**Hand-over: front wiper drive for a heavy truck**

The customer supplies workshops with replacement wiper linkages. They want the complete drive that swings both windscreen wiper arms, with its 24 V motor and lead. Volume: 30,000 a year.

**It bolts into an existing cab.** Sizes in mm from the left spindle's axis, seen from the arm side, x to the right, y up. All axes are parallel.
- Right spindle: (835, 56).
- Motor mounting, three M10 bolts: (402, 247), (623, 170) and (484, -60). The third bolt's face lies 42 nearer the arms than the other two.
- Pivots, two M8 bolts each: left (29, -59) and (-32, -71), on a face leaning 6°; right (831, 1) and (884, 4). At the bolts, the left face lies 101 nearer the arms than the first two M10 faces, the right one 103.5.
- Arms: 16 mm serrated cone, 1:3, DIN 72783, with an M10 nut. The cone's large end lies 166.5 from the first two M10 faces.
- The truck has the sealed 4-pole connector, fuse and park relay.

**What it must do**
- Swing both arms the same way, 75° to 100° each.
- Fast speed of at least 40 wipes a minute, slow speed of 25 to 40, with 5 Nm at each spindle on a wet screen.
- Keep moving, slower if need be, at 15 Nm a spindle in snow, for short spells.
- Park at the end of the sweep and stay there in the wind.
- Survive being switched on with one blade frozen at park: 100 Nm at that spindle, no bent linkage.
- No endwise knocking of the spindles on rough roads, and no motor hum in the cab.
- Let a fitter change the motor and leave the pivots in place.

**Limits**
- At most 310 mm deep, from the motor's back to the spindle tips.
- At most 7 kg complete.
- Rain, road salt and grit, -30 to +70 °C.

The designer's answer:

**What the frozen blade asks**

Wiping is light work. Each spindle sweeps out and back once per crank turn, so with 87° of swing two spindles at 5 Nm need a mean of 2 x 5 x 174/360 = 4.8 Nm at the crank. Snow needs about 2 x 15 x 0.7 = 21 Nm at the worst crank angle, 0.7 being the highest ratio of spindle speed to crank speed.

The frozen blade sizes the steel. Near park the crank and link are almost in line, so the motor can push very hard. I take 110 Nm at the spindle, a tenth over the brief. With a 95 mm lever and the link 144° from it, the link carries 110 / (0.095 x 0.59), about 2 kN. Every piece from crank to cab has to take that.

**Three mountings and no frame**

A tube joining motor and pivots would hold their spacing. But the cab already has bolts at all three places, and 837 mm of 30 x 1.5 mm tube adds 0.9 kg. That takes a 6.2 kg drive to 7.1 kg, over the limit. So the cab is the frame. The price is that the linkage must accept the cab's errors, which calls for joints that tilt.

The output shaft stands at (488, 108), near the middle of the three M10 bolts. The motor lies flat behind its bracket and drives through a worm. A motor in line with its shaft, about 230 mm long, would stand behind the 170 mm from crank to spindle tips: 400 mm against 310 allowed. Lying down, the whole drive is 277 mm deep.

**Two links on one crank pin**

One link could drive the first spindle and a second link carry on to the other. The first would then carry both loads, and the second would be 837 mm long; the same section buckles at a third of the load it bears at 485 mm. Instead both links start at the crank pin, one above the other, 485 mm to the left and 335 mm to the right. Both levers point to the same side, so the arms move in tandem.

The crank is 65 mm and the levers 95 mm, which gives 87° at each spindle. With links to suit, an 80 mm lever would swing about 109°, a 110 mm one about 72°; both miss the range. The crank turns right round because 65 + 500 is less than 485 + 95, and 65 + 351 less than 335 + 95. The angle between link and lever runs from 52° to 144°. I set 35° to 145° as the limit.

**Steel sized by 2 kN**

The crank is 8 mm S355, 28 mm wide. The upper ball stands 40 mm above the hub's mid-plane, so the hub bends with 80 Nm: 80,000 / 299 mm³ plus 9 MPa of pull is 277 MPa, against 355. That is for the full width; the shaft's 14 mm hole takes half of it, and how much the pressed-in shaft makes up has to be worked out. The levers see less bending across their thickness and are 6 mm. The right one steps down 17 mm to meet the lower link.

A flat 32 x 2 mm strip 485 mm long would buckle at 0.19 kN. The links are therefore pressed from 2 mm S355 into a channel 14.5 mm deep. Its second moment of about 1,300 mm⁴ gives 11 kN; the flat ends lower that to an estimated 9 kN, still to be tested.

The spindles are 16 mm boron steel, induction hardened. Below the arm's cone their thinnest section, 13.6 mm at the floor of the seal's groove, twists at 223 MPa under 110 Nm.

**Joints that tilt, snap on and keep grit out**

Plain pins would bear on their edges whenever a cab hole is out of line. Ball joints tilt, and they snap off when the motor is changed. Acetal sockets are moulded round the links' eyes, and four lips in each close over a steel ball through a mouth 0.5 mm smaller than the ball. A foam ring, squeezed from 5 to 3.5 mm, seals each joint. The foam is EPDM, so the grease must be silicone or polyglycol.

The pin's upper ball is 16 mm and its lower one 18 mm. The lower link's socket is open on top, passes the upper ball and stops on the lower.

**Pivots without a knock**

Each pivot is a 4 mm pressed plate with a welded sleeve, and two oiled bronze bushes for the spindle. A wave washer under the circlip presses with 40 N and takes up the end play. A polypropylene cap with two O-rings sheds the rain.

**Keeping the hum out**

The bracket is a 2.5 mm pressing with a raised rim and ribs, hung on three EPDM grommets. Steel spacers in these take the bolts' clamping. Apart from the soft lead, every path from motor to cab now crosses rubber or acetal.

**Processes at 30,000 a year**

This volume pays for press tools and moulds. Bracket, plates, links, crank and levers are pressed, which asks for one thickness, sloping walls and generous bends; both eyes of a link are pierced in one stroke to hold its length. Ball studs and crank pin are cold headed and their balls turned. Spindles are cold extruded, then ground. Sleeves are turned from tube, and their bores reamed in line after welding. Sockets and caps are injection moulded, with lips and bumps free to spread as they strip. Grommets are compression moulded, spacers cold formed, bushes sintered, foam rings die cut.

Bought in are screws, washers, circlips, O-rings and the gear motor with its lead: 32 and 48 rpm at 5.5 Nm, 29 Nm short-time, 40 Nm at stall, with park switch and thermal cut-out.

**Order of assembly**

1. Weld, ream and coat plates and sleeves; press in the bushes.
2. Peen studs and crank pin into their arms, and the levers onto the spindles.
3. Pass the spindles up through the bushes; add washers, circlip, O-rings and cap.
4. The motor's maker stakes the crank on the bare shaft and builds the gear with the crank at its park angle.
5. Tilt the bracket, with its grommets and spacers, over the crank and screw it to the motor.
6. On a fixture that copies the cab, add grease and three foam rings and press on the short link; lay the fourth ring on its open socket and press on the long link.

**Check against the brief**

- Cab bolts, cones, plug: bolts and cones lie within 0.5 mm of the brief's places, met. The M8 bolts have 10 mm holes. The cones' serrations aren't in the model yet. The plug is sealed and has 4 poles; the buyer must name the type and pin order of the truck's connector.
- Sweep: met, 87° at both spindles. Either pivot bolted 1.5 mm outward takes its link angle to 146°, past my own limit; the link force rises about 5%. Links 2 mm longer would keep it at 144°; the model still needs that change.
- Speeds: met on the motor's rating, 32 and 48 a minute at 5.5 Nm against 4.8 Nm plus friction.
- Snow: met, 21 Nm against 29.
- Park and wind: the worm's shallow lead should lock; to be tested.
- Frozen blade: to be tested. By the sums above, the crank's arm, the spindles and the links' channels stay below yield; the crank's hub isn't shown to. Small spots at the bracket's motor pads, the plates' window tips and the links' eyes are expected to yield, with a set of hundredths of a millimetre. Nothing limits the torque: two frozen blades, or a rigid jam at dead centre, could bend the crank. This stays open until a stronger crank or a limit on the motor's current is worked out.
- Knocking: no free play, but a push against the wave washer gives 0.3 mm, and up to about 0.76 mm with all tolerances at their limits. Rough-road test needed.
- Hum: to be tested.
- Motor change: to be tested. The links snap off, and motor, crank and bracket leave together; motor and crank are replaced as one. Well-greased sockets may pull off at an estimated 430 N; whether a fitter manages this in the cab needs a trial.
- Depth: met, 277 mm.
- Mass: met, 6.2 kg.
- Rain, salt, grit, temperature: to be tested.

design.py (build123d, millimetres) builds the pieces and their assembly, and ends with product, the parts list, where each made piece names the folder of its shop programs. Its other words: bodies: what moves as one, the first standing still; joins: how the copies of a body hold; joints: a tree, each at 0 in the pose drawn; holds_by: the pair that keeps a setting, or hand, or load; loops: pins that close a linkage; cables: drawn only; order: each copy with the way it comes from, and how far; show: about six seconds of the product at work; stands: false if it is held, hung or bolted down; mounted: what a wall, door or bench holds; part_of: the larger machine; yearly: how many are made in a year; spec: the ratings, loads, sizes and flows of such a product; turn: leaves its place by turning.

FILE: design.py
"""Front wiper drive of a heavy truck: a gear motor turns a crank, and two links rock two spindles in tandem."""
from functools import cache
from math import acos, atan2, cos, degrees, dist, radians, sin, sqrt, tan

from build123d import *


# Linkage. The output shaft stands at the origin. Each spindle swings 87 degrees; transmission angles stay within 35 to 145.
CRANK_R, CRANK_ANGLE, LEVER_R = 65, 136, 95
LONG_LINK, SHORT_LINK = 485, 335
LEFT_PIVOT, RIGHT_PIVOT = (-488, -108), (347, -52)
LEFT_TURN, RIGHT_TURN = 11, 4

# Bracket: heights are those of the underside, outlines are (x, y, corner radius)
BRACKET_T, BRACKET_Z = 2.5, 78
RIM_H, RIB_H, SEAT_H, FOOT_RIB_H = 8, 3, 5.5, 2
STEP_H, STEP_LEAN = 45, 10  # the wall up to the foot
WALL_LEAN, WALL_R, RIB_LEAN, SEAT_LEAN = 36, 5, 56, 50
OPENING_D, SEAT_R, PAD_R = 56, 35, 9
SCREW_R, SCREW_ANGLE, SCREW_HOLE = 43, 46, 6.6
GAUGE_HOLE, GAUGE_D = (78, -9), 12
TAB_SLOT, TAB_SLOT_SIZE = (-18, 154), (16, 6)  # the tab lies level with the rim
STEP = Pos(32, -130) * Rot(Z=-31)
EAR, SIDE, FOOT = Pos(-86, 139), Pos(135, 62) * Rot(Z=45), Pos(-4, -168) * Rot(Z=227)  # the three grommets
FOOT_END, FOOT_HALF, CHANNEL_HALF, FOOT_RIB_Y, FOOT_RIB_W = 20, 57, 39, 26, 6
MOUNT_HOLE, THROAT, THROAT_L = 22, 18, 11
FOOT_CORNERS = [(*tuple((FOOT * Pos(FOOT_END, y)).position)[:2], 3) for y in (-FOOT_HALF, FOOT_HALF)]
BRACKET_EDGE = [(-134, 131, 2), (-80, 84, 20), (-79, 3, 30), (-18, -95, 6), *FOOT_CORNERS, (95, -149, 8), (96, -27, 20), (121, 0, 40), (177, 36, 3),
                (114, 97, 6), (69, 104, 60), (34, 116, 8), (22, 114, 10), (-7, 125, 8), (-2, 161, 10), (-23, 178, 10), (-42, 150, 8), (-67, 171, 2)]
PAN = [(-150, 163, 5), (-66, 84, 25), (-66, 8, 20), (30, -150, 5), (76, -175, 5), (82, -22, 25), (108, 9, 40), (215, 78, 5), (29, 101, 60),
       (-22, 117, 60), (-110, 192, 5)]
RIBS = [(-85, 10, 3), (-54, 2, 10), (-36, -34, 30), (0, -50, 12), (27, -135, 3), (68, -150, 3), (32, -42, 30), (45, -17, 10), (105, -35, 3),
        (115, 8, 3), (52, 2, 9), (54, 28, 9), (190, 60, 3), (175, 95, 3), (0, 50, 14), (-26, 101, 40), (-104, 178, 3), (-125, 156, 3),
        (-53, 87, 30), (-40, 30, 9), (-85, 22, 3)]
GROMMET_D, GROMMET_LIP, GROMMET_GRIP = 29, 5.5, 0.8
SPACER_D, SPACER_BORE, SPACER_L = 16, 11, 12  # for M10 cab bolts, ISO 273
SPACER_FLANGE_D, SPACER_FLANGE = 25, 2  # under the bolt's head; it and the cab squeeze the grommet's lips by 14%

# Crank and levers: an offset is (first corner of the middle plane, height, angle, inside radius)
ARM_W, CRANK_T, LEVER_T, CRANK_Z, CRANK_JOG, BALL_STEP = 28, 8, 6, 107, 8, 17
CRANK_OFFSET, LEVER_OFFSET = (26, CRANK_JOG, 24, 18), (36, -BALL_STEP, 35, 14)
PIP_AT, PIP_D, PIP_H = 75, 6, 2
STUB_D, CENTRE_D = 14, 2.5  # the crank is pressed onto the output shaft's knurled end until that is flush
STAKE_D, STAKE_Z, STAKE_W, COIN_D = 12.8, 5.5, 1.5, 22  # a ring punch then coins its face, which fills a groove in the shaft
KNURL = 0.1  # DIN 82 RAA 1 is rolled on this oversize: its crests stand 0.5 over the hole and cut into the softer arm

# Ball joints: a socket's heights are from the middle of its ball, which lies in the link's underside
SOCKET_D, SOCKET_SHOULDER, SOCKET_DOME, SOCKET_TOP, SOCKET_BOTTOM, DISH_D, DIMPLE_D = 26, 4, 20, 8.5, -5, 9, 2.5
BALL_D, LOW_BALL_D, BALL_TOP, BALL_Z = 16, 18, 5.5, 11  # the crank pin's lower ball is the larger, so that its socket passes the upper one
NECK_IN, NECK_R, STUD_D, COLLAR_D, COLLAR_H, PEEN_H, PEEN_LAP = 2, 1, 12, 26, 2.5, 2, 1.5
BALL_PLAY, CATCH, LEAD_IN, PASS_D, PASS_TO, ROOF = 0.1, 0.5, 0.4, 16.4, 5, 2.2  # the mouth is CATCH smaller than its ball
LIP_T, LIP_ROOT, SKIRT_T, SLIT_W, VENT = 1.2, -1, 1.6, 1.5, 0.6  # four lips snap over the ball inside a closed skirt
EYE_D, KEY_NECK, KEY_W, KEY_TO = 22, 3, 5.2, 12.2  # four dovetails, on which the socket shrinks tight
SEAL_D, SEAL_BORE, SEAL_T = 28, 16, 5  # the skirt squeezes the foam by 30%

# Links
LINK_T, LINK_W, LINK_WAIST, LINK_FLAT, LINK_TAPER = 2, 32, 20, 86, 14
RIDGE_FROM, RIDGE_W, RIDGE_H, RIDGE_LEAN, CHANNEL_DEPTH = 23, 7.2, 5.5, 15, 7

# Pivot plates, about their spindles; the left one's tail falls away from a crease
PLATE_T, PLATE_R, FLANGE_H, FLANGE_LEAN, CREASE_Y = 4, 3.5, 8, 4, -38
BOSS_R, BOSS_H, BOSS_LEAN = 19, 5.5, 57
WINDOW_R, WINDOW_W, WINDOW_L, WINDOW_ANGLE = 21, 8, 40, 25
BOLT_HOLE, BOLT_SEAT_D, BOLT_SEAT_H = 10, 20, 1.5  # for M8 cab bolts
LEFT_PLATE = {"edge": [(-23, 34, 30), (-50, -30, 60), (-68, -82, 15), (35, -82, 17), (34, 34, 33)], "bolts": [(17, -64), (-45, -64)], "fall": 6}
RIGHT_PLATE = {"edge": [(-34, 40, 33), (-34, -17, 8), (-26, -26, 10), (-26, -73, 17), (69, -73, 15), (52, -12, 10), (36, -5, 12), (31, 40, 31)],
               "bolts": [(-8, -55), (45, -55)], "fall": 0}

# Pivots: heights are from the lever's upper face
SPINDLE_D, SPINDLE_PLAY, TAIL_D = 16, 0.08, 14
CONE_FROM, CONE_L, TAPER, SPINDLE_L = 114, 9, 1 / 3, 137  # the wiper arm's seat: a serrated cone 1:3, DIN 72783
THREAD_D, PITCH = 10, 1.5  # M10, for the wiper arm's nut
SLEEVE_D, SHOULDER_Z = 32, 62
SPIGOT_D, SLEEVE_BORE, SLEEVE_TOP, CHAMFER = 25, 20, 92.5, 0.5
BUSH_L, BUSH_FLANGE_D, BUSH_FLANGE, PRESS = 16, 25, 2, 0.05  # pressed in on a mandrel that keeps the bore
SHIM_D, WASHER_T, SHIM_T = 22, 1.5, 1  # DIN 988 support and shim rings
WAVE_BORE, WAVE_T, WAVE_FREE, WAVE_GAP, WAVES = 16.4, 0.25, 1.3, 0.55, 3  # presses with 40 N and is flat after 0.3
CLIP_GROOVE, CLIP_GROOVE_W, CLIP_T, CLIP_BACK, CLIP_LUG, CLIP_EYE = 15.2, 1.1, 1, 2.2, 3.7, 1.7  # DIN 471 16x1
SPINDLE_RING, SPINDLE_CORD, GLAND_Z, GLAND_D, GLAND_W, NOSE_BORE = 13, 1.5, 108.5, 13.6, 2, 16.15  # the O-ring in the spindle's groove is squeezed by 14%
SLEEVE_RING, SLEEVE_CORD, RING_Z, RING_GROOVE_D = 29, 2, 77, 29.5  # the one between sleeve and cap by 19%
CAP_D, CAP_WALL, CAP_FROM, CAP_STEPS = 35.8, 1.5, 72, [(35.2, 102.3), (25, 105), (20, 111)]
GROOVE_Z, GROOVE_D, GROOVE_W = 85, 31, 3  # for the cap's snap
BUMP_W, BUMP_CATCH, BUMP_LEAD, STOP_T, STOP_R = 4, 0.2, 15, 0.9, 13.5  # three bumps snap in as three ribs meet the sleeve's end

# Gear motor, along its worm
MOTOR_ANGLE, WORM_Y, WORM_Z = -42, -58, 38
NOSE_D, NOSE_X, BOX_FROM, BOX_TO, BOX_W, YOKE_D, YOKE_TO, END_CAP_D, END_CAP_TO = 20, -41, 14, 54, 86, 75, 168, 40, 190
CASE_R, CASE_FROM, CASE_TO, COVER_H, HUB_R, HUB_TO, POST_D, SHAFT_D, SHAFT_L = 56, 24, 58, 16, 14, 102, 15, 20, 73
SCREW_D, SCREW_L, SCREW_FLANGE_D, SCREW_FLANGE, SCREW_DOME, SCREW_HEAD_H, RECESS_D = 6, 12, 13.6, 1.2, 10, 3.3, 5.6  # DIN 34805-2 M6x12

# Harness: sections of the plug are (width, from y, to y, height); its way is (point, direction)
PLUG, PLUG_H = Pos(274, -82) * Rot(Z=-3), 24
PLUG_SECTIONS = [(26, -35, -20, 18), (36, -20, 8, PLUG_H), (38, 8, 11, PLUG_H), (34, 11, 18, 20), (22, 18, 25, 16)]
PANEL_CLIP = [(0, 0), (5, 0), (5, 2), (12, 4), (12, 5), (4, 4), (4, 6), (6.5, 6), (5, 11), (6.5, 11), (5, 17), (0, 17)]
PLUG_LOCK = [(-20, -17, 1), (-14, -17, 1), (-14, -5), (-9, -5, 1), (-9, 3, 1), (-20, 3, 1)]
OUTLET = Pos(Z=CASE_FROM - COVER_H / 2) * Rot(Z=30) * Pos(X=CASE_R + 6)
HARNESS_D, WIRE_D, BOOT_L = 11, 2.4, 10
HARNESS_WAY = [((135, 23, 26), (1, -0.15, 0.05)), ((230, 10, 30), (1, -0.25, 0)), ((260, -2, 30), (1, -0.7, -0.1))]
WIRES = [("white plastic", -3, 0), ("black plastic", 0, 2), ("#1c4a7a plastic", 3, 0), ("#8a8430 plastic", 0, -2)]  # low, earth, high, park

LOW_BALL_Z = CRANK_Z + CRANK_JOG + CRANK_T + BALL_Z
HIGH_BALL_Z = LOW_BALL_Z + BALL_STEP
PLATE_Z, PLATE_HOLE = SHOULDER_Z - BOSS_H - PLATE_T, SPIGOT_D + 0.3
WASHER_Z = SLEEVE_TOP + BUSH_FLANGE
SHIM_Z = WASHER_Z + WASHER_T + WAVE_GAP
CLIP_Z = SHIM_Z + SHIM_T
CONE_TO, CONE_TIP_D = CONE_FROM + CONE_L, SPINDLE_D - SPINDLE_PLAY - TAPER * CONE_L
ROLL_D = THREAD_D - 0.65 * PITCH
SPINDLE_GROOVES = [(GLAND_Z - GLAND_W / 2, GLAND_D, GLAND_W), (CLIP_Z + CLIP_T - CLIP_GROOVE_W, CLIP_GROOVE, CLIP_GROOVE_W)]
WORM = Pos(0, WORM_Y, WORM_Z) * Rot(Y=90)
ON_FLOOR, HANGING = (Align.CENTER, Align.CENTER, Align.MIN), (Align.CENTER, Align.CENTER, Align.MAX)


def rounded(corners):
    """A polygon of (x, y) or (x, y, corner radius)."""
    with BuildSketch() as outline:
        Polygon(*[corner[:2] for corner in corners], align=None)
        for x, y, radius in [corner for corner in corners if len(corner) == 3]:
            fillet(outline.vertices().sort_by_distance((x, y, 0))[0], radius)
    return outline.sketch


def bar(x0, x1, width, radius):
    return rounded([(x0, -width / 2, radius), (x1, -width / 2, radius), (x1, width / 2, radius), (x0, width / 2, radius)])


def disc(radius):
    return Face(Wire.make_circle(radius))


def revolved(profile):
    """A half section of (radius, z) or (radius, z, corner radius), turned about z."""
    with BuildPart() as body:
        with BuildSketch(Plane.XZ):
            add(rounded(profile))
        revolve(axis=Axis.Z)
    return body.part


def ring(outside, bore, height):
    with BuildPart() as body:
        Cylinder(outside / 2, height, align=ON_FLOOR)
        Hole(bore / 2)
    return body.part


def emboss(outline, top, depth, lean, radius, skin):
    """A pressed rise with a flat top, leaning sides and a round edge, grown by skin all over."""
    with BuildPart() as rise:
        with BuildSketch(Plane.XY.offset(top + skin)):
            add(outline)
        extrude(amount=depth, dir=(0, 0, -1))
        draft(rise.faces().filter_by(Plane.XY, reverse=True), Plane.XY.offset(top + skin / sin(radians(lean))), lean)
        if radius:
            fillet(rise.edges().group_by(Axis.Z)[-1], radius + skin)
    return rise.part


def dent(outline, floor, depth, lean, radius, skin):
    """The same, pressed downward."""
    return emboss(outline, -floor, depth, lean, radius, skin).mirror(Plane.XY)


# A pressing is the room between two forms: skin = 0 gives its underside, skin = its thickness gives its upper side.
@cache
def bracket_form(skin):
    rest = BRACKET_T - skin
    with BuildSketch() as seat:
        Circle(SEAT_R)
        with PolarLocations(SCREW_R, 3, SCREW_ANGLE):
            Circle(PAD_R)
        fillet(seat.vertices(), PAD_R)
    with BuildPart() as foot:
        with Locations(STEP * Pos(Z=STEP_H + RIM_H + skin)):
            Box(400, 260, 60 + skin, align=HANGING)
        add(FOOT * dent(bar(-300, 200, 2 * CHANNEL_HALF, 3), STEP_H + BRACKET_T, RIM_H + 4, WALL_LEAN, WALL_R, rest), mode=Mode.SUBTRACT)
        fillet(foot.edges(Select.NEW), WALL_R + skin)
        for y in (-FOOT_RIB_Y, FOOT_RIB_Y):
            add(FOOT * Pos(Y=y) * emboss(bar(-90, 3, FOOT_RIB_W, 2.8), STEP_H + FOOT_RIB_H, FOOT_RIB_H + 1, RIB_LEAN, 4.5, skin))
            fillet(foot.edges(Select.NEW), 1 + rest)
        wall = Plane(STEP * Pos(Z=STEP_H) * Rot(X=STEP_LEAN - 90)).offset(skin)
        split(bisect_by=wall, keep=Keep.BOTTOM)
        wall_edges = foot.faces().sort_by(Axis(wall.origin, wall.z_dir))[-1].edges()
        fillet([edge for edge in wall_edges if edge.bounding_box().min.Z > STEP_H - 1], 4 + skin)
    with BuildPart() as form:
        with Locations((20, -25, RIM_H + skin)):
            Box(480, 480, 20 + skin, align=HANGING)
        add(dent(rounded(PAN), BRACKET_T, RIM_H + 4, WALL_LEAN, WALL_R, rest), mode=Mode.SUBTRACT)
        fillet(form.edges(Select.NEW), WALL_R + skin)
        add(emboss(rounded(RIBS), RIB_H, RIB_H + 1, RIB_LEAN, 3, skin))
        fillet(form.edges(Select.NEW), 3 + rest)
        add(emboss(seat.sketch, SEAT_H, SEAT_H + 0.5, SEAT_LEAN, 2, skin))
        fillet(form.edges(Select.NEW), 1 + rest)
        add(foot.part)
        fillet(form.edges(Select.NEW), 2 + rest)
    return form.part


def bracket_holes():
    with BuildSketch() as holes:
        Circle(OPENING_D / 2)
        with PolarLocations(SCREW_R, 3, SCREW_ANGLE):
            Circle(SCREW_HOLE / 2)
        with Locations(GAUGE_HOLE):
            Circle(GAUGE_D / 2)
        with Locations(TAB_SLOT):
            SlotOverall(*TAB_SLOT_SIZE, rotation=90)
        with Locations(EAR):
            Circle(MOUNT_HOLE / 2)
    return holes.sketch


def make_bracket():
    way_in = [(0, THROAT / 2), (THROAT_L, THROAT / 2), (THROAT_L + 14, THROAT / 2 + 4)]
    with BuildPart() as bracket:
        with BuildSketch(Plane.XY.offset(-1)):
            add(rounded(BRACKET_EDGE))
            add(bracket_holes(), mode=Mode.SUBTRACT)
            with Locations(SIDE, FOOT):  # two grommets slide in from the edge
                Circle(MOUNT_HOLE / 2, mode=Mode.SUBTRACT)
                Polygon(*[(x, -y) for x, y in way_in], *way_in[::-1], align=None, mode=Mode.SUBTRACT)
        extrude(amount=STEP_H + 2 * RIM_H, dir=(0, 0, 1))
        add(bracket_form(BRACKET_T), mode=Mode.INTERSECT)
        add(bracket_form(0), mode=Mode.SUBTRACT)
    return bracket.part


def make_grommet():
    bore, groove, rim, top = (SPACER_D - GROMMET_GRIP) / 2, MOUNT_HOLE / 2, GROMMET_D / 2, BRACKET_T + GROMMET_LIP
    return revolved([(bore, -GROMMET_LIP), (rim - 2, -GROMMET_LIP, 2), (rim - 1, 0), (groove, 0), (groove, BRACKET_T), (rim, BRACKET_T), (rim, top, 2), (bore, top)])


def make_spacer():
    bore, r, flange = SPACER_BORE / 2, SPACER_D / 2, SPACER_FLANGE_D / 2
    return revolved([(bore, -SPACER_FLANGE), (flange, -SPACER_FLANGE, 0.5), (flange, 0, 0.5), (r, 0, 0.5), (r, SPACER_L, 0.8), (bore, SPACER_L)])


@cache
def link_form(length, skin):
    rest, ramp_end = LINK_T - skin, LINK_FLAT + LINK_TAPER + 4
    with BuildPart() as form:
        with Locations((length / 2, 0, skin)):
            Box(length + 2 * LINK_W, 50, 20 + skin, align=HANGING)
        add(dent(bar(ramp_end, length - ramp_end, 80, 3), -CHANNEL_DEPTH - 4, 16, 55, 4, rest), mode=Mode.SUBTRACT)  # the flanges fold down into walls
        fillet(form.edges(Select.NEW).group_by(Axis.Z)[-1], 4 + skin)
        add(emboss(bar(RIDGE_FROM, length - RIDGE_FROM, RIDGE_W, 3.5), RIDGE_H, 22, RIDGE_LEAN, 4, skin))
        fillet(form.edges(Select.NEW), 1 + rest)
    return form.part


def link_eye():
    with BuildSketch() as eye:
        Circle(EYE_D / 2)
        with PolarLocations(0, 4, 45):
            Polygon((EYE_D / 2 - 0.5, -KEY_NECK / 2), (KEY_TO, -KEY_W / 2), (KEY_TO, KEY_W / 2), (EYE_D / 2 - 0.5, KEY_NECK / 2), align=None)
        fillet(eye.vertices().filter_by(lambda corner: abs(corner.Y) > 1), 0.3)
    return eye.sketch


def link(length):
    notch = (LINK_W - LINK_WAIST) / 2
    with BuildPart() as channel:
        with BuildSketch(Plane.XY.offset(-CHANNEL_DEPTH)):
            with Locations((length / 2, 0)):
                SlotCenterToCenter(length, LINK_W)
                with PolarLocations(LINK_W / 2, 2, 90):
                    Trapezoid(length - 2 * LINK_FLAT, notch, degrees(atan2(notch, LINK_TAPER)), rotation=90, align=(Align.CENTER, Align.MIN), mode=Mode.SUBTRACT)
            with Locations((0, 0), (length, 0)):
                add(link_eye(), mode=Mode.SUBTRACT)
        extrude(amount=CHANNEL_DEPTH + 2 * RIDGE_H, dir=(0, 0, 1))
        add(link_form(length, LINK_T), mode=Mode.INTERSECT)
        add(link_form(length, 0), mode=Mode.SUBTRACT)
    return channel.part


def make_long_link():
    return link(LONG_LINK)


def make_short_link():
    return link(SHORT_LINK)


def lip_radius(ball):
    return (ball + BALL_PLAY) / 2 + LIP_T


def socket_body(ball, top):
    """Moulded round a link's eye; top is the half section above the link."""
    seat, lip, rim, skirt = (ball + BALL_PLAY) / 2, lip_radius(ball), SOCKET_D / 2, SOCKET_D / 2 - SKIRT_T
    mouth = (ball - CATCH) / 2
    with BuildPart() as socket:
        add(revolved([(0, SOCKET_BOTTOM), (lip, SOCKET_BOTTOM), (lip + 0.03, LIP_ROOT, 0.3), (skirt - 0.03, LIP_ROOT, 0.3), (skirt, SOCKET_BOTTOM),
                      (rim - 0.05, SOCKET_BOTTOM, 0.4), (rim, 0), (rim, LINK_T), *top]))
        extrude(disc(SOCKET_D) - link_eye(), amount=LINK_T, mode=Mode.SUBTRACT)
        with BuildPart(mode=Mode.SUBTRACT):
            Sphere(seat)
            with Locations((0, 0, SOCKET_BOTTOM)):
                Cone((ball + LEAD_IN) / 2, mouth, -SOCKET_BOTTOM - sqrt(seat**2 - mouth**2), align=ON_FLOOR)
            for angle in (45, 135):  # the slits between the lips run on as grooves, which vent the grease
                with BuildSketch(Plane.XZ.rotated((0, 0, angle))):
                    Circle(seat + VENT)
                    Rectangle(2 * lip + 0.6, -SOCKET_BOTTOM, align=(Align.CENTER, Align.MAX))
                extrude(amount=SLIT_W / 2, both=True)
            split(bisect_by=Plane.XY.offset(SOCKET_TOP - ROOF), keep=Keep.BOTTOM)  # grease lies between the ball's flat and the roof
    return socket.part


def make_socket():
    dome, dish, dimple = SOCKET_DOME / 2, DISH_D / 2, DIMPLE_D / 2
    return socket_body(BALL_D, [(SOCKET_D / 2 - 0.05, SOCKET_SHOULDER, 0.8), (dome, SOCKET_SHOULDER, 0.8), (dome - 0.2, SOCKET_TOP, 3), (dish, SOCKET_TOP),
                                (dish - 0.4, SOCKET_TOP - 0.4), (dimple, SOCKET_TOP - 0.4), (dimple - 0.4, SOCKET_TOP - 0.8), (0, SOCKET_TOP - 0.8)])


def make_open_socket():
    """The upper ball passes freely; the seat closes in over the lower one and stops on it."""
    rim, skirt = SOCKET_D / 2, SOCKET_D / 2 - SKIRT_T
    with BuildPart() as socket:
        add(socket_body(LOW_BALL_D, [(rim - 0.1, SOCKET_TOP, 0.4), (skirt, SOCKET_TOP), (skirt - 0.1, PASS_TO, 0.8), (0, PASS_TO)]))
        Hole(PASS_D / 2)
    return socket.part


def make_seal():
    return ring(SEAL_D, SEAL_BORE, SEAL_T)


def peened(d, t):
    """The half section of a tail through an arm of thickness t, with its head as set."""
    return [(0, -t - PEEN_H), (d / 2 + PEEN_LAP, -t - PEEN_H, 1), (d / 2 + PEEN_LAP, -t), (d / 2, -t), (d / 2, 0)]


def stud_body(balls, t):
    """Balls of these diameters, from the collar upward, each on its neck."""
    neck, top = balls[0] / 2 - NECK_IN, BALL_Z + (len(balls) - 1) * BALL_STEP
    with BuildPart() as stud:
        add(revolved([*peened(STUD_D, t), (COLLAR_D / 2, 0), (COLLAR_D / 2, COLLAR_H), (neck, COLLAR_H, NECK_R), (neck, BALL_Z), (0, BALL_Z)]))
        Cylinder(balls[-1] / 2 - NECK_IN, top, align=ON_FLOOR)
        for i, ball in enumerate(balls):
            with Locations((0, 0, BALL_Z + i * BALL_STEP)):
                Sphere(ball / 2)
        split(bisect_by=Plane.XY.offset(top + BALL_TOP), keep=Keep.BOTTOM)
    return stud.part


def make_ball_stud():
    return stud_body([BALL_D], LEVER_T)


def make_crank_pin():
    return stud_body([LOW_BALL_D, BALL_D], CRANK_T)


def arm_outline(radius):
    """A bar with round ends and the hole for a stud."""
    with BuildSketch() as outline:
        SlotCenterPoint((radius / 2, 0), (radius, 0), ARM_W)
        with Locations((radius, 0)):
            Circle(STUD_D / 2, mode=Mode.SUBTRACT)
    return outline.sketch

def offset_arm(radius, t, jog_at, jog, angle, bend_r):
    """That bar with two bends."""
    shift, jog_to = t / 2 * tan(radians(angle / 2)) * jog / abs(jog), jog_at + abs(jog) / tan(radians(angle))
    under, over = (bend_r + t, bend_r) if jog > 0 else (bend_r, bend_r + t)
    with BuildPart() as arm:
        with BuildSketch(Plane.XZ):
            add(rounded([(-ARM_W, 0), (jog_at + shift, 0, under), (jog_to + shift, jog, over), (radius + ARM_W, jog),
                         (radius + ARM_W, jog + t), (jog_to - shift, jog + t, under), (jog_at - shift, t, over), (-ARM_W, t)]))
        extrude(amount=ARM_W, both=True)
        extrude(arm_outline(radius), amount=ARM_W, both=True, mode=Mode.INTERSECT)
    return arm.part


def crank_blank():
    with BuildPart() as crank:
        add(offset_arm(CRANK_R, CRANK_T, *CRANK_OFFSET))
        Hole(STUB_D / 2)
    return crank.part


def make_crank():
    depth = STAKE_W * (STUB_D**2 - STAKE_D**2) / (COIN_D**2 - STUB_D**2)
    with BuildPart() as crank:
        add(crank_blank())
        add(Pos(Z=STAKE_Z) * ring(STUB_D, STAKE_D, STAKE_W))
        with Locations((0, 0, CRANK_T)):
            Cylinder(COIN_D / 2, depth, align=HANGING, mode=Mode.SUBTRACT)
    return crank.part


def make_left_lever():
    with BuildPart() as lever:
        extrude(arm_outline(LEVER_R), amount=LEVER_T)
        Hole(TAIL_D / 2)
        with Locations((PIP_AT, 0)):  # a half-sheared pip
            Cylinder(PIP_D / 2, LEVER_T + PIP_H, align=ON_FLOOR)
            Cylinder(PIP_D / 2, PIP_H, align=ON_FLOOR, mode=Mode.SUBTRACT)
    return lever.part


def make_right_lever():
    with BuildPart() as lever:
        add(offset_arm(LEVER_R, LEVER_T, *LEVER_OFFSET))  # down to the level of the crank pin's lower ball
        Hole(TAIL_D / 2)
    return lever.part


def make_spindle():
    r, roll, thread = (SPINDLE_D - SPINDLE_PLAY) / 2, ROLL_D / 2, THREAD_D / 2
    with BuildPart() as spindle:
        add(revolved([*peened(TAIL_D + KNURL, LEVER_T), (r, 0), (r, CONE_FROM), (CONE_TIP_D / 2, CONE_TO), (roll, CONE_TO), (roll, CONE_TO + PITCH),
                      (thread, CONE_TO + PITCH + 0.3), (thread, SPINDLE_L - 1), (thread - 1, SPINDLE_L), (0, SPINDLE_L)]))
        for z, floor, width in SPINDLE_GROOVES:
            add(Pos(Z=z) * ring(SPINDLE_D, floor, width), mode=Mode.SUBTRACT)
    return spindle.part


def tail_plane(fall):
    """The part of a pivot plate that takes the bolts."""
    return Pos(Y=CREASE_Y) * Rot(X=fall) * Pos(Y=-CREASE_Y)


def plate_form(skin, edge, bolts, fall):
    rest = PLATE_T - skin
    with BuildPart() as form:
        add(emboss(rounded(edge), 0, 3 * FLANGE_H + skin, FLANGE_LEAN, None, skin))
        if fall:
            split(bisect_by=Plane(tail_plane(fall)).offset(skin), keep=Keep.BOTTOM)
            fillet(form.faces().sort_by(Axis.Z)[-1].edges().sort_by(Axis.Y)[0], 6 + skin)
        fillet(form.faces().sort_by(Axis.Z)[-1].edges().sort_by(Axis.Y)[-1], PLATE_R + skin)  # runs on all round
        add(emboss(disc(BOSS_R), BOSS_H, BOSS_H + 1 + skin, BOSS_LEAN, 3, skin))
        fillet(form.edges(Select.NEW), 3 + rest)
        for bolt in bolts:
            add(tail_plane(fall) * Pos(*bolt) * dent(disc(BOLT_SEAT_D / 2), PLATE_T - BOLT_SEAT_H, 4 + rest, SEAT_LEAN, 0.5, rest), mode=Mode.SUBTRACT)
            fillet(form.edges(Select.NEW), 0.3 + skin)
    return form.part


def plate_windows():
    with BuildSketch() as window:
        with BuildLine():
            arc = ThreePointArc((0, -WINDOW_L / 2), (WINDOW_W, 0), (0, WINDOW_L / 2))
            Line(arc @ 1, arc @ 0)
        make_face()
        fillet(window.vertices(), PLATE_T / 2)
    with BuildSketch() as windows, PolarLocations(WINDOW_R, 3, WINDOW_ANGLE):
        add(window.sketch)
    return windows.sketch


def pivot_plate(edge, bolts, fall):
    with BuildPart() as plate:
        add(plate_form(PLATE_T, edge, bolts, fall))
        add(plate_form(0, edge, bolts, fall), mode=Mode.SUBTRACT)
        split(bisect_by=Plane.XY.offset(-FLANGE_H))
        extrude(plate_windows(), amount=2 * BOSS_H, both=True, mode=Mode.SUBTRACT)
        Hole(PLATE_HOLE / 2)
        with Locations([tail_plane(fall) * Pos(*bolt) for bolt in bolts]):
            Hole(BOLT_HOLE / 2)
    return plate.part


def make_left_plate():
    return pivot_plate(**LEFT_PLATE)


def make_right_plate():
    return pivot_plate(**RIGHT_PLATE)


def make_sleeve():
    bore, spigot, r = SLEEVE_BORE / 2, SPIGOT_D / 2, SLEEVE_D / 2
    with BuildPart() as sleeve:
        add(revolved([(bore, BUSH_FLANGE + CHAMFER), (bore + CHAMFER, BUSH_FLANGE), (spigot - CHAMFER, BUSH_FLANGE), (spigot, BUSH_FLANGE + CHAMFER),
                      (spigot, SHOULDER_Z), (r, SHOULDER_Z), (r, SLEEVE_TOP - 1), (r - 1, SLEEVE_TOP), (bore + CHAMFER, SLEEVE_TOP), (bore, SLEEVE_TOP - CHAMFER)]))
        for z, groove in ((RING_Z, RING_GROOVE_D), (GROOVE_Z, GROOVE_D)):
            add(Pos(Z=z - GROOVE_W / 2) * ring(SLEEVE_D, groove, GROOVE_W), mode=Mode.SUBTRACT)
    return sleeve.part


def make_bush():
    with BuildPart() as bush:
        Cylinder(BUSH_FLANGE_D / 2, BUSH_FLANGE, align=ON_FLOOR)
        Cylinder((SLEEVE_BORE + PRESS) / 2, BUSH_L, align=ON_FLOOR)
        chamfer(bush.edges().sort_by(Axis.Z)[-1], CHAMFER)
        Hole(SPINDLE_D / 2)
    return bush.part


def make_rain_cap():
    (d1, z1), (d2, z2), (d3, z3) = CAP_STEPS
    mouth, wall, nose, ceiling = CAP_D / 2 - CAP_WALL, d1 / 2 - CAP_WALL, NOSE_BORE / 2, z1 - CAP_WALL
    tip, edge = SLEEVE_D / 2 - BUMP_CATCH, GROOVE_Z + GROOVE_W / 2 - BUMP_CATCH
    outside = [(CAP_D / 2, CAP_FROM), (d1 / 2, z1, 2), (d2 / 2, z1, 0.5), (d2 / 2 - 0.1, z2, 1), (d3 / 2, z2, 0.5), (d3 / 2 - 0.1, z3, 0.8)]
    inside = [(nose, z3), (nose + 0.05, z2), (nose + 0.6, z2 - CAP_WALL), (d2 / 2 - CAP_WALL - 0.1, z2 - CAP_WALL, 0.5), (d2 / 2 - CAP_WALL, ceiling, 0.5),
              (wall, ceiling, 0.5), (mouth, CAP_FROM + 1.5), (mouth + 0.5, CAP_FROM)]  # each O-ring has a lead-in
    with BuildPart() as cap:
        add(revolved(outside + inside))
        for place in PolarLocations(0, 3):
            with BuildSketch(Plane(place * Rot(X=90))):  # a bump, with a long lead-in and a back of 45 degrees
                Polygon((tip + 1, edge + 1), (tip, edge), (tip, edge - 0.4), (tip + 1, edge - 0.4 - 1 / tan(radians(BUMP_LEAD))), align=None)
            extrude(amount=BUMP_W / 2, both=True)
        with BuildSketch(Plane.XY.offset(SLEEVE_TOP)), PolarLocations(STOP_R, 3, 60):
            Rectangle(mouth - STOP_R + 0.3, STOP_T, align=(Align.MIN, Align.CENTER))
        extrude(amount=ceiling - SLEEVE_TOP + 0.1, taper=-0.5)
    return cap.part


# Bought parts
def make_washer():
    return ring(SHIM_D, SPINDLE_D, WASHER_T)


def make_wave_washer():
    rise = (WAVE_GAP - WAVE_T) / 2  # as fitted
    rims = [Edge.make_spline([(d / 2 * cos(radians(a)), d / 2 * sin(radians(a)), rise * (1 + cos(radians(WAVES * a)))) for a in range(0, 360, 10)], periodic=True)
            for d in (WAVE_BORE, SHIM_D)]
    return Solid.extrude(Face.make_surface_from_curves(*rims), (0, 0, WAVE_T))


def make_shim():
    return ring(SHIM_D, SPINDLE_D, SHIM_T)


def make_circlip():
    with BuildPart() as circlip:
        with BuildSketch():
            with Locations((-0.5, 0)):  # it tapers toward the lugs
                Circle(CLIP_GROOVE / 2 + CLIP_BACK - 0.5)
            with PolarLocations((CLIP_GROOVE + CLIP_LUG) / 2 - 0.2, 2, -20, 80):
                Circle(CLIP_LUG / 2 + 0.2)
                Circle(CLIP_EYE / 2, mode=Mode.SUBTRACT)
            Circle(CLIP_GROOVE / 2, mode=Mode.SUBTRACT)
            Rectangle(SPINDLE_D, 2, align=(Align.MIN, Align.CENTER), mode=Mode.SUBTRACT)
        extrude(amount=CLIP_T)
    return circlip.part


def o_ring(bore, cord):
    with BuildPart() as body:
        Torus((bore + cord) / 2, cord / 2)
    return body.part


def make_spindle_ring():
    return o_ring(SPINDLE_RING, SPINDLE_CORD)


def make_sleeve_ring():
    return o_ring(SLEEVE_RING, SLEEVE_CORD)


def make_screw():
    flange, dome, recess = SCREW_FLANGE_D / 2, SCREW_DOME / 2, RECESS_D / 2
    with BuildPart() as screw:
        add(revolved([(0, -SCREW_L), (SCREW_D / 2, -SCREW_L), (SCREW_D / 2, 0), (flange, 0), (flange, SCREW_FLANGE, 0.5), (dome, SCREW_FLANGE),
                      (dome - 1.3, SCREW_HEAD_H, 1.5), (0, SCREW_HEAD_H)]))
        with BuildSketch(Plane.XY.offset(SCREW_FLANGE)):
            Circle(recess)
            with PolarLocations(1.07 * recess, 6):
                Circle(0.36 * recess, mode=Mode.SUBTRACT)
        extrude(amount=SCREW_HEAD_H, mode=Mode.SUBTRACT)
    return screw.part


@cache
def make_gear_housing():
    seat, nose, angle = BRACKET_Z + SEAT_H, NOSE_D / 2, SCREW_ANGLE - MOTOR_ANGLE
    with BuildPart() as housing:
        add(revolved([(0, CASE_FROM), (CASE_R, CASE_FROM), (CASE_R, CASE_TO, 6), (HUB_R + 4, CASE_TO, 3), (HUB_R, HUB_TO, 2), (0, HUB_TO)]))
        for place in PolarLocations(0, 6, angle):  # ribs round the hub
            with BuildSketch(Plane(place * Rot(X=90))):
                Polygon((10, CASE_TO), (SCREW_R + 4, CASE_TO), (SCREW_R, CASE_TO + 14), (OPENING_D / 2 - 2, seat - 3), (10, HUB_TO - 6), align=None)
            extrude(amount=2.5, both=True)
        add(WORM * revolved([(0, NOSE_X), (nose, NOSE_X, 2), (nose, NOSE_X + 7), (nose - 1, NOSE_X + 8), (WORM_Z - 3, BOX_FROM), (0, BOX_FROM)]))
        with BuildSketch(Plane(WORM).offset(BOX_FROM)):  # brush box
            RectangleRounded(2 * WORM_Z, BOX_W, 30)
        extrude(amount=BOX_TO - BOX_FROM)
        with Locations((0, 0, seat)), PolarLocations(SCREW_R, 3, angle):
            Cylinder(POST_D / 2, seat - CASE_TO + 6, align=HANGING)
            Hole(SCREW_D / 2, SCREW_L + 2)
        with Locations((0, 0, CRANK_Z)):
            Hole(SHAFT_D / 2 + 0.05, SHAFT_L)
    return housing.part


def make_yoke():
    return revolved([(0, BOX_TO), (YOKE_D / 2, BOX_TO), (YOKE_D / 2, YOKE_TO, 5), (0, YOKE_TO)])


def make_end_cap():
    r = END_CAP_D / 2
    return revolved([(0, YOKE_TO), (r, YOKE_TO), (r - 1, END_CAP_TO - 6, 3), (r - 7, END_CAP_TO - 6), (r - 8, END_CAP_TO, 3), (0, END_CAP_TO)])


def make_gear_cover():
    low, lip = CASE_FROM - COVER_H, CASE_FROM - 4
    with BuildPart() as cover:
        add(revolved([(0, low), (CASE_R - 14, low, 5), (CASE_R - 12, lip), (CASE_R - 6, lip), (CASE_R - 6, CASE_FROM), (0, CASE_FROM)]))
        with Locations(OUTLET):  # terminal box
            Box(30, 26, COVER_H, align=(Align.MAX, Align.CENTER, Align.CENTER))
        add(OUTLET * Rot(Y=90) * ring(HARNESS_D + 4, HARNESS_D, BOOT_L))  # the boot that grips and seals the harness
        add(Rot(Z=MOTOR_ANGLE) * make_gear_housing(), mode=Mode.SUBTRACT)
    return cover.part


def make_output_shaft():
    stub, groove, centre = (STUB_D + KNURL) / 2, STAKE_D / 2, CENTRE_D / 2
    return revolved([(0, -SHAFT_L), (SHAFT_D / 2, -SHAFT_L), (SHAFT_D / 2, 0), (stub, 0), (stub, STAKE_Z), (groove, STAKE_Z), (groove, STAKE_Z + STAKE_W),
                     (stub, STAKE_Z + STAKE_W), (stub, CRANK_T - 0.3), (stub - 0.3, CRANK_T), (centre, CRANK_T), (0, CRANK_T - centre)])


def make_plug():
    with BuildPart() as plug:
        for width, y0, y1, height in PLUG_SECTIONS:
            with BuildSketch(Plane.XZ.offset(-y0)), Locations((0, PLUG_H / 2)):
                RectangleRounded(width, height, 4)
            extrude(amount=y0 - y1)
        with Locations((0, PLUG_SECTIONS[0][1], PLUG_H / 2)):  # the mouth
            Box(22, 12, 14, align=(Align.CENTER, Align.MIN, Align.CENTER), mode=Mode.SUBTRACT)
        with Locations((4, -7, PLUG_H)), GridLocations(0, 7, 1, 3):  # grip ribs
            Box(20, 2, 2)
        add(Pos(PLUG_SECTIONS[1][0] / 2, -6, PLUG_H / 2) * Rot(Y=90) * revolved(PANEL_CLIP))
        add(make_plug_lock(), mode=Mode.SUBTRACT)
    return plug.part


def make_plug_lock():
    with BuildPart() as lock:
        with BuildSketch(Plane.XY.offset(PLUG_H / 3)):
            add(rounded(PLUG_LOCK))
        extrude(amount=2 * PLUG_H / 3 + 1)
        with Locations((-12, -7, PLUG_H / 3)):  # its tongue
            Box(6, 24, 3, align=ON_FLOOR)
    return lock.part


def heading(a, b):
    return degrees(atan2(b[1] - a[1], b[0] - a[0]))


def lever_ball(pivot, length, side):
    """Where a link from the crank pin meets its lever."""
    span = dist(pivot, PIN)
    angle = radians(heading(pivot, PIN)) + side * acos((span**2 + LEVER_R**2 - length**2) / (2 * span * LEVER_R))
    return pivot[0] + LEVER_R * cos(angle), pivot[1] + LEVER_R * sin(angle)


PIN = (CRANK_R * cos(radians(CRANK_ANGLE)), CRANK_R * sin(radians(CRANK_ANGLE)))
LEFT_BALL, RIGHT_BALL = lever_ball(LEFT_PIVOT, LONG_LINK, 1), lever_ball(RIGHT_PIVOT, SHORT_LINK, -1)
PIVOTS = [Pos(*pivot, HIGH_BALL_Z - BALL_Z) * Rot(Z=heading(pivot, ball)) for pivot, ball in ((LEFT_PIVOT, LEFT_BALL), (RIGHT_PIVOT, RIGHT_BALL))]

if __name__ == "__main__":
    bracket_at, motor_at, crank_at = Pos(Z=BRACKET_Z), Rot(Z=MOTOR_ANGLE), Pos(Z=CRANK_Z) * Rot(Z=CRANK_ANGLE)
    mounts = [bracket_at * place * Pos(Z=z) for place, z in ((EAR, RIB_H), (SIDE, RIB_H), (FOOT, STEP_H))]
    sides = [(LEFT_BALL, HIGH_BALL_Z), (RIGHT_BALL, LOW_BALL_Z)]
    pin_balls = [Pos(*PIN, z) * Rot(Z=heading(PIN, ball)) for ball, z in sides]
    lever_balls = [place * Pos(X=length) for place, length in zip(pin_balls, (LONG_LINK, SHORT_LINK))]
    grommet, spacer, screw, socket, seal = make_grommet(), make_spacer(), make_screw(), make_socket(), make_seal()
    stud, spindle, sleeve, bush, cap = make_ball_stud(), make_spindle(), make_sleeve(), make_bush(), make_rain_cap()
    washer, wave_washer, shim, circlip = make_washer(), make_wave_washer(), make_shim(), make_circlip()
    spindle_ring, sleeve_ring = make_spindle_ring(), make_sleeve_ring()
    assembly = Compound(children=[
        bracket_at * make_bracket(),  # Bracket-1
        *[place * grommet for place in mounts],  # Grommet
        *[place * Pos(Z=-GROMMET_LIP) * spacer for place in mounts],  # Spacer
        motor_at * make_gear_housing(),  # Gear housing-1
        Pos() * make_gear_cover(),  # Gear cover-1
        motor_at * WORM * make_yoke(),  # Motor yoke-1
        motor_at * WORM * make_end_cap(),  # Motor end cap-1
        crank_at * make_output_shaft(),  # Output shaft-1
        *[bracket_at * place * Pos(Z=SEAT_H + BRACKET_T) * screw for place in PolarLocations(SCREW_R, 3, SCREW_ANGLE)],  # Motor screw
        crank_at * make_crank(),  # Crank-1
        pin_balls[1] * Pos(Z=-BALL_Z) * make_crank_pin(),  # Crank pin-1
        pin_balls[0] * make_long_link(),  # Long link-1
        pin_balls[1] * make_short_link(),  # Short link-1
        *[place * socket for place in (*lever_balls, pin_balls[0])],  # Socket
        pin_balls[1] * make_open_socket(),  # Open socket-1
        *[place * Pos(Z=COLLAR_H - BALL_Z) * seal for place in (*lever_balls, *pin_balls)],  # Seal
        PIVOTS[0] * Pos(Z=-LEVER_T) * make_left_lever(),  # Left lever-1
        PIVOTS[1] * Pos(Z=-LEVER_T) * make_right_lever(),  # Right lever-1
        *[place * Pos(Z=-BALL_Z) * stud for place in lever_balls],  # Ball stud
        *[place * spindle for place in PIVOTS],  # Spindle
        Pos(PIVOTS[0].position) * Pos(Z=PLATE_Z) * Rot(Z=LEFT_TURN) * make_left_plate(),  # Left plate-1
        Pos(PIVOTS[1].position) * Pos(Z=PLATE_Z) * Rot(Z=RIGHT_TURN) * make_right_plate(),  # Right plate-1
        *[place * sleeve for place in PIVOTS],  # Sleeve
        *[place * end * bush for place in PIVOTS for end in (Pos(), Pos(Z=WASHER_Z) * Rot(X=180))],  # Bush
        *[place * Pos(Z=WASHER_Z) * washer for place in PIVOTS],  # Washer
        *[place * Pos(Z=SHIM_Z - WAVE_GAP) * wave_washer for place in PIVOTS],  # Wave washer
        *[place * Pos(Z=SHIM_Z) * shim for place in PIVOTS],  # Shim
        *[place * Pos(Z=CLIP_Z) * circlip for place in PIVOTS],  # Circlip
        *[place * Pos(Z=GLAND_Z) * spindle_ring for place in PIVOTS],  # Spindle ring
        *[place * Pos(Z=RING_Z) * sleeve_ring for place in PIVOTS],  # Sleeve ring
        *[place * cap for place in PIVOTS],  # Rain cap
        PLUG * make_plug(),  # Plug-1
        PLUG * make_plug_lock(),  # Plug lock-1
    ])


def cable(d, finish, aside=0, above=0, to_plug=True):
    """One wire from the terminal box to the plug, or the sleeve round all four."""
    way = [["frame", list((OUTLET * Pos(0, aside, above)).position), list(OUTLET.x_axis.direction)],
           *[["frame", [x, y + aside, z + above], direction] for (x, y, z), direction in HARNESS_WAY],
           ["frame", list((PLUG * Pos(2 * aside, PLUG_SECTIONS[-1][2], PLUG_H / 2 + 2 * above)).position), [0, -1, 0]]]
    return {"d": d, "finish": finish, "through": way if to_plug else way[:-1]}


def made(folder, material, finish, **more):
    return {"folder": folder, "material": material, "finish": finish, **more}


def bought(name, material, finish, grams, **more):
    return {"bought": name, "material": material, "finish": finish, "grams": grams, **more}


def m6(male, x, y, z, length):
    return {"male": male, "d": SCREW_D, "pitch": 1, "from": [x, y, z], "to": [x, y, z - length]}


def put(*copies, way=(0, 0, 1), travel=30):
    return {"put": list(copies), "from": list(way), "travel": travel}

def pivot_steps(n, side):
    """A pivot is built aside: bushes into the welded housing, the spindle up through them, then what holds and seals it."""
    return [{"group": f"spindle {n}", "steps": [{"put": [f"{side} lever-1"]}, put(f"Ball stud-{n}"), put(f"Spindle-{n}")]},
            {"group": f"pivot {n}", "steps": [
                {"put": [f"{side} plate-1"]}, put(f"Sleeve-{n}", travel=70), put(f"Bush-{2 * n - 1}", way=BELOW), put(f"Bush-{2 * n}"),
                put(f"@spindle {n}", way=BELOW, travel=140), put(f"Washer-{n}", travel=50), put(f"Wave washer-{n}", travel=50),
                put(f"Shim-{n}", travel=50), put(f"Circlip-{n}", travel=50), put(f"Sleeve ring-{n}", travel=70), put(f"Spindle ring-{n}", travel=50),
                put(f"Rain cap-{n}", travel=80)]}]


# A wet screen takes 5 Nm a spindle: 27 W at the crank at 48 rpm. A dry one or snow takes 15 Nm, for a short time and at a lower speed.
MOTOR = ("wiper gear motor 24 V 90 W input, worm 63:1, 32 and 48 rpm at 5.5 Nm, 29 Nm short-time at 10 rpm, 40 Nm at stall, "
         "with park switch and thermal cut-out; shaft end 14x8, knurled and grooved")  # fuse and park relay are the truck's
CONNECTOR = "sealed 4-pole plug 24 V 25 A with secondary lock and panel clip"
SCREW = "hexalobular flange button screw DIN 34805-2 M6x12, 10.9, with locking patch"
PRESSING = "structural steel S355"  # the cold-forming strip S355MC
GREY, DARK_OLIVE, OLIVE = "#767770 zinc flake", "#1e2010 plastic", "#2e3010 plastic"
UP, BELOW, TILT = (0, 0, 1), (0, 0, -1), {"tilt": [-8, 8], "lean": [-8, 8]}
CRANK_WAY = Rot(Z=CRANK_ANGLE)
POSTS = [m6(False, at.position.X, at.position.Y, BRACKET_Z + SEAT_H, SCREW_L + 2) for at in PolarLocations(SCREW_R, 3, SCREW_ANGLE - MOTOR_ANGLE)]

product = {
    "name": "Truck wiper drive",
    "yearly": 30000,
    "pieces": {
        "Bracket": made("bracket", PRESSING, GREY),
        "Grommet": made("grommet", "rubber EPDM", "black rubber"),
        "Spacer": made("spacer", "cold-heading steel C10C", "zinc steel"),
        "Crank": made("crank", PRESSING, GREY, set=True),
        "Crank pin": made("crank_pin", "bolt steel 23MnB4", "zinc steel", set=True),
        "Long link": made("long_link", PRESSING, GREY),
        "Short link": made("short_link", PRESSING, GREY),
        "Socket": made("socket", "acetal (POM)", DARK_OLIVE),
        "Open socket": made("open_socket", "acetal (POM)", DARK_OLIVE),
        "Seal": made("seal", "foam", "black foam"),  # closed-cell EPDM
        "Left lever": made("left_lever", PRESSING, GREY),
        "Right lever": made("right_lever", PRESSING, GREY),
        "Ball stud": made("ball_stud", "bolt steel 23MnB4", "zinc steel", set=True),
        "Spindle": made("spindle", "bolt steel 23MnB4", "#6a6c6a zinc steel", set=True),
        "Left plate": made("left_plate", PRESSING, GREY),
        "Right plate": made("right_plate", PRESSING, GREY),
        "Sleeve": made("sleeve", "structural steel S355", GREY),
        "Bush": made("bush", "sintered bronze", "oiled bronze"),
        "Rain cap": made("rain_cap", "PP", OLIVE),
        "Gear housing": bought(MOTOR, "aluminium A380", "#4a4b48 paint", 900, threads=POSTS),
        "Gear cover": bought(MOTOR, "PA6-GF30", "black plastic", 60),
        "Motor yoke": bought(MOTOR, "steel DC01", "#55565a paint", 1100),
        "Motor end cap": bought(MOTOR, "PA6-GF30", "#10141c plastic", 15),
        "Output shaft": bought(MOTOR, "alloy steel 42CrMo4", "blackened steel", 190),
        "Plug": bought(CONNECTOR, "PA6-GF30", "black plastic", 25),
        "Plug lock": bought(CONNECTOR, "PA6-GF30", "#b8a820 plastic", 2),
        "Motor screw": bought(SCREW, "bolt steel 23MnB4", "zinc steel", 4, threads=[m6(True, 0, 0, 0, SCREW_L)]),
        "Washer": bought("support ring DIN 988 S 16x22x1.5", "spring steel", "steel", 2.1),
        "Wave washer": bought(f"wave spring washer for bearing preload {WAVE_BORE}x{SHIM_D}x{WAVE_T}, {WAVES} waves, FREE height {WAVE_FREE}, 40 N at {WAVE_GAP}",
                              "spring steel", "blackened steel", 0.3, flexible=True),
        "Shim": bought("shim ring DIN 988 16x22x1", "steel DC01", "steel", 1.4),
        "Circlip": bought("circlip DIN 471 16x1", "spring steel", "blackened steel", 0.7, flexible=True),
        "Spindle ring": {"bought": f"ORING {SPINDLE_RING}x{SPINDLE_CORD}"},
        "Sleeve ring": {"bought": "ORING 29x2"},
    },
    "bodies": {  # foam seals, washers and shims float between the two bodies that they touch
        "frame": ["Bracket-1"],
        "crank": ["Output shaft-1", "Crank-1", "Crank pin-1", "Seal-3", "Seal-4"],
        "long link": ["Long link-1", "Socket-1", "Socket-3"],
        "short link": ["Short link-1", "Socket-2", "Open socket-1"],
        "left spindle": ["Spindle-1", "Left lever-1", "Ball stud-1", "Seal-1", "Circlip-1", "Spindle ring-1"],
        "right spindle": ["Spindle-2", "Right lever-1", "Ball stud-2", "Seal-2", "Circlip-2", "Spindle ring-2"],
    },
    "joins": [
        ["Crank pin-1", "Crank-1", "stake"],
        ["Ball stud-1", "Left lever-1", "stake"], ["Ball stud-2", "Right lever-1", "stake"],
        *[[shaft, arm, join] for shaft, arm in (("Output shaft-1", "Crank-1"), ("Spindle-1", "Left lever-1"), ("Spindle-2", "Right lever-1"))
          for join in ("press", "stake")],  # the knurl carries the torque
        ["Socket-1", "Long link-1", "overmould"], ["Socket-3", "Long link-1", "overmould"],
        ["Socket-2", "Short link-1", "overmould"], ["Open socket-1", "Short link-1", "overmould"],
        ["Sleeve-1", "Left plate-1", "weld"], ["Sleeve-2", "Right plate-1", "weld"],  # a MAG fillet under the boss
        ["Rain cap-1", "Sleeve-1", "snap"], ["Rain cap-2", "Sleeve-2", "snap"],
        *[[f"Spacer-{n}", f"Grommet-{n}", "press"] for n in (1, 2, 3)],
        *[[f"Bush-{n}", f"Sleeve-{(n + 1) // 2}", "press"] for n in (1, 2, 3, 4)],
    ],
    "joints": [  # the spindles have no stops: the links turn them back after 87 degrees
        {"name": "motor", "type": "hinge", "on": "frame", "moves": "crank", "at": [0, 0, CRANK_Z], "axis": UP, "holds_by": ["Gear housing-1", "Output shaft-1"]},
        {"name": "long link", "type": "ball", "on": "crank", "moves": "long link", "at": [*PIN, HIGH_BALL_Z], "axis": UP, "range": TILT},
        {"name": "short link", "type": "ball", "on": "crank", "moves": "short link", "at": [*PIN, LOW_BALL_Z], "axis": UP, "range": TILT},
        {"name": "left spindle", "type": "hinge", "on": "frame", "moves": "left spindle", "at": list((PIVOTS[0] * Pos(Z=PLATE_Z)).position), "axis": UP},
        {"name": "right spindle", "type": "hinge", "on": "frame", "moves": "right spindle", "at": list((PIVOTS[1] * Pos(Z=PLATE_Z)).position), "axis": UP},
    ],
    "loops": [  # these balls tilt as far as the crank pin's
        {"type": "ball", "between": ["long link", "left spindle"], "at": [*LEFT_BALL, HIGH_BALL_Z], "axis": UP},
        {"type": "ball", "between": ["short link", "right spindle"], "at": [*RIGHT_BALL, LOW_BALL_Z], "axis": UP},
    ],
    "cables": [cable(HARNESS_D, "black rubber", to_plug=False), *[cable(WIRE_D, *wire) for wire in WIRES]],
    "order": [
        *pivot_steps(1, "Left"), *pivot_steps(2, "Right"),
        {"group": "crank", "steps": [{"put": ["Crank-1"]}, put("Crank pin-1")]},
        # The sockets are not put on but moulded in place
        {"group": "short link", "steps": [{"put": ["Short link-1"]}, put("Socket-2", "Open socket-1")]},
        {"group": "long link", "steps": [{"put": ["Long link-1"]}, put("Socket-1", "Socket-3")]},
        {"group": "bracket", "steps": [
            {"put": ["Bracket-1"]}, put("Grommet-1"), put("Grommet-2", way=SIDE.x_axis.direction, travel=40), put("Grommet-3", way=FOOT.x_axis.direction, travel=40),
            put("Spacer-1", "Spacer-2", "Spacer-3", way=BELOW)]},
        {"put": ["Gear housing-1", "Gear cover-1", "Motor yoke-1", "Motor end cap-1", "Output shaft-1"]},
        put("@crank"),  # the motor's maker stakes it to the bare shaft, and times it to the park switch as the gear is built
        {"put": ["@bracket"], "path": [[0, 0, 4.5], list(CRANK_WAY.x_axis.direction * 59), [0, 0, 120]],  # tilted, its opening goes over the pin and along the crank
         "turn": {"at": list((CRANK_WAY * Pos(55, 0, BRACKET_Z + SEAT_H)).position), "axis": list(CRANK_WAY.y_axis.direction), "angle": 28}},
        put("Plug-1", "Plug lock-1"),  # it comes with the motor, on its harness
        put("Motor screw-1", "Motor screw-2", "Motor screw-3"),
        put("@pivot 1"), put("@pivot 2"),  # onto a fixture that copies the cab
        put("Seal-1", "Seal-2", "Seal-4", travel=40), put("@short link", travel=40), put("Seal-3"), put("@long link"),
    ],
    "show": [{"move": {"motor": 500}, "seconds": 2.6, "steady": True}, {"move": {"motor": 1440}, "seconds": 3.3, "steady": True}],
    "stands": False,
    "mounted": ["Bracket-1", "Left plate-1", "Right plate-1"],  # the cab bolts hold the bracket by its three spacers, so that it floats in the grommets
    "part_of": "truck cab",  # whose front panel guards the linkage
    "spec": {"volts": 24, "watts": 90, "grams": 6200, "mates": [["Spindle-1", "M10"], ["Spindle-2", "M10"]],
             "work": [{"drive": "motor", "by": "motor", "out": out, "travel": 87, "newtons": 15000, "rated": 29000} for out in ("left spindle", "right spindle")],
             "loads": [{"joint": "motor", "newton_metres": 40}, *[{"joint": f"{side} spindle", "newton_metres": 110} for side in ("left", "right")]]},  # stalled on a blade frozen at park, its arm wound up by 4 degrees
}
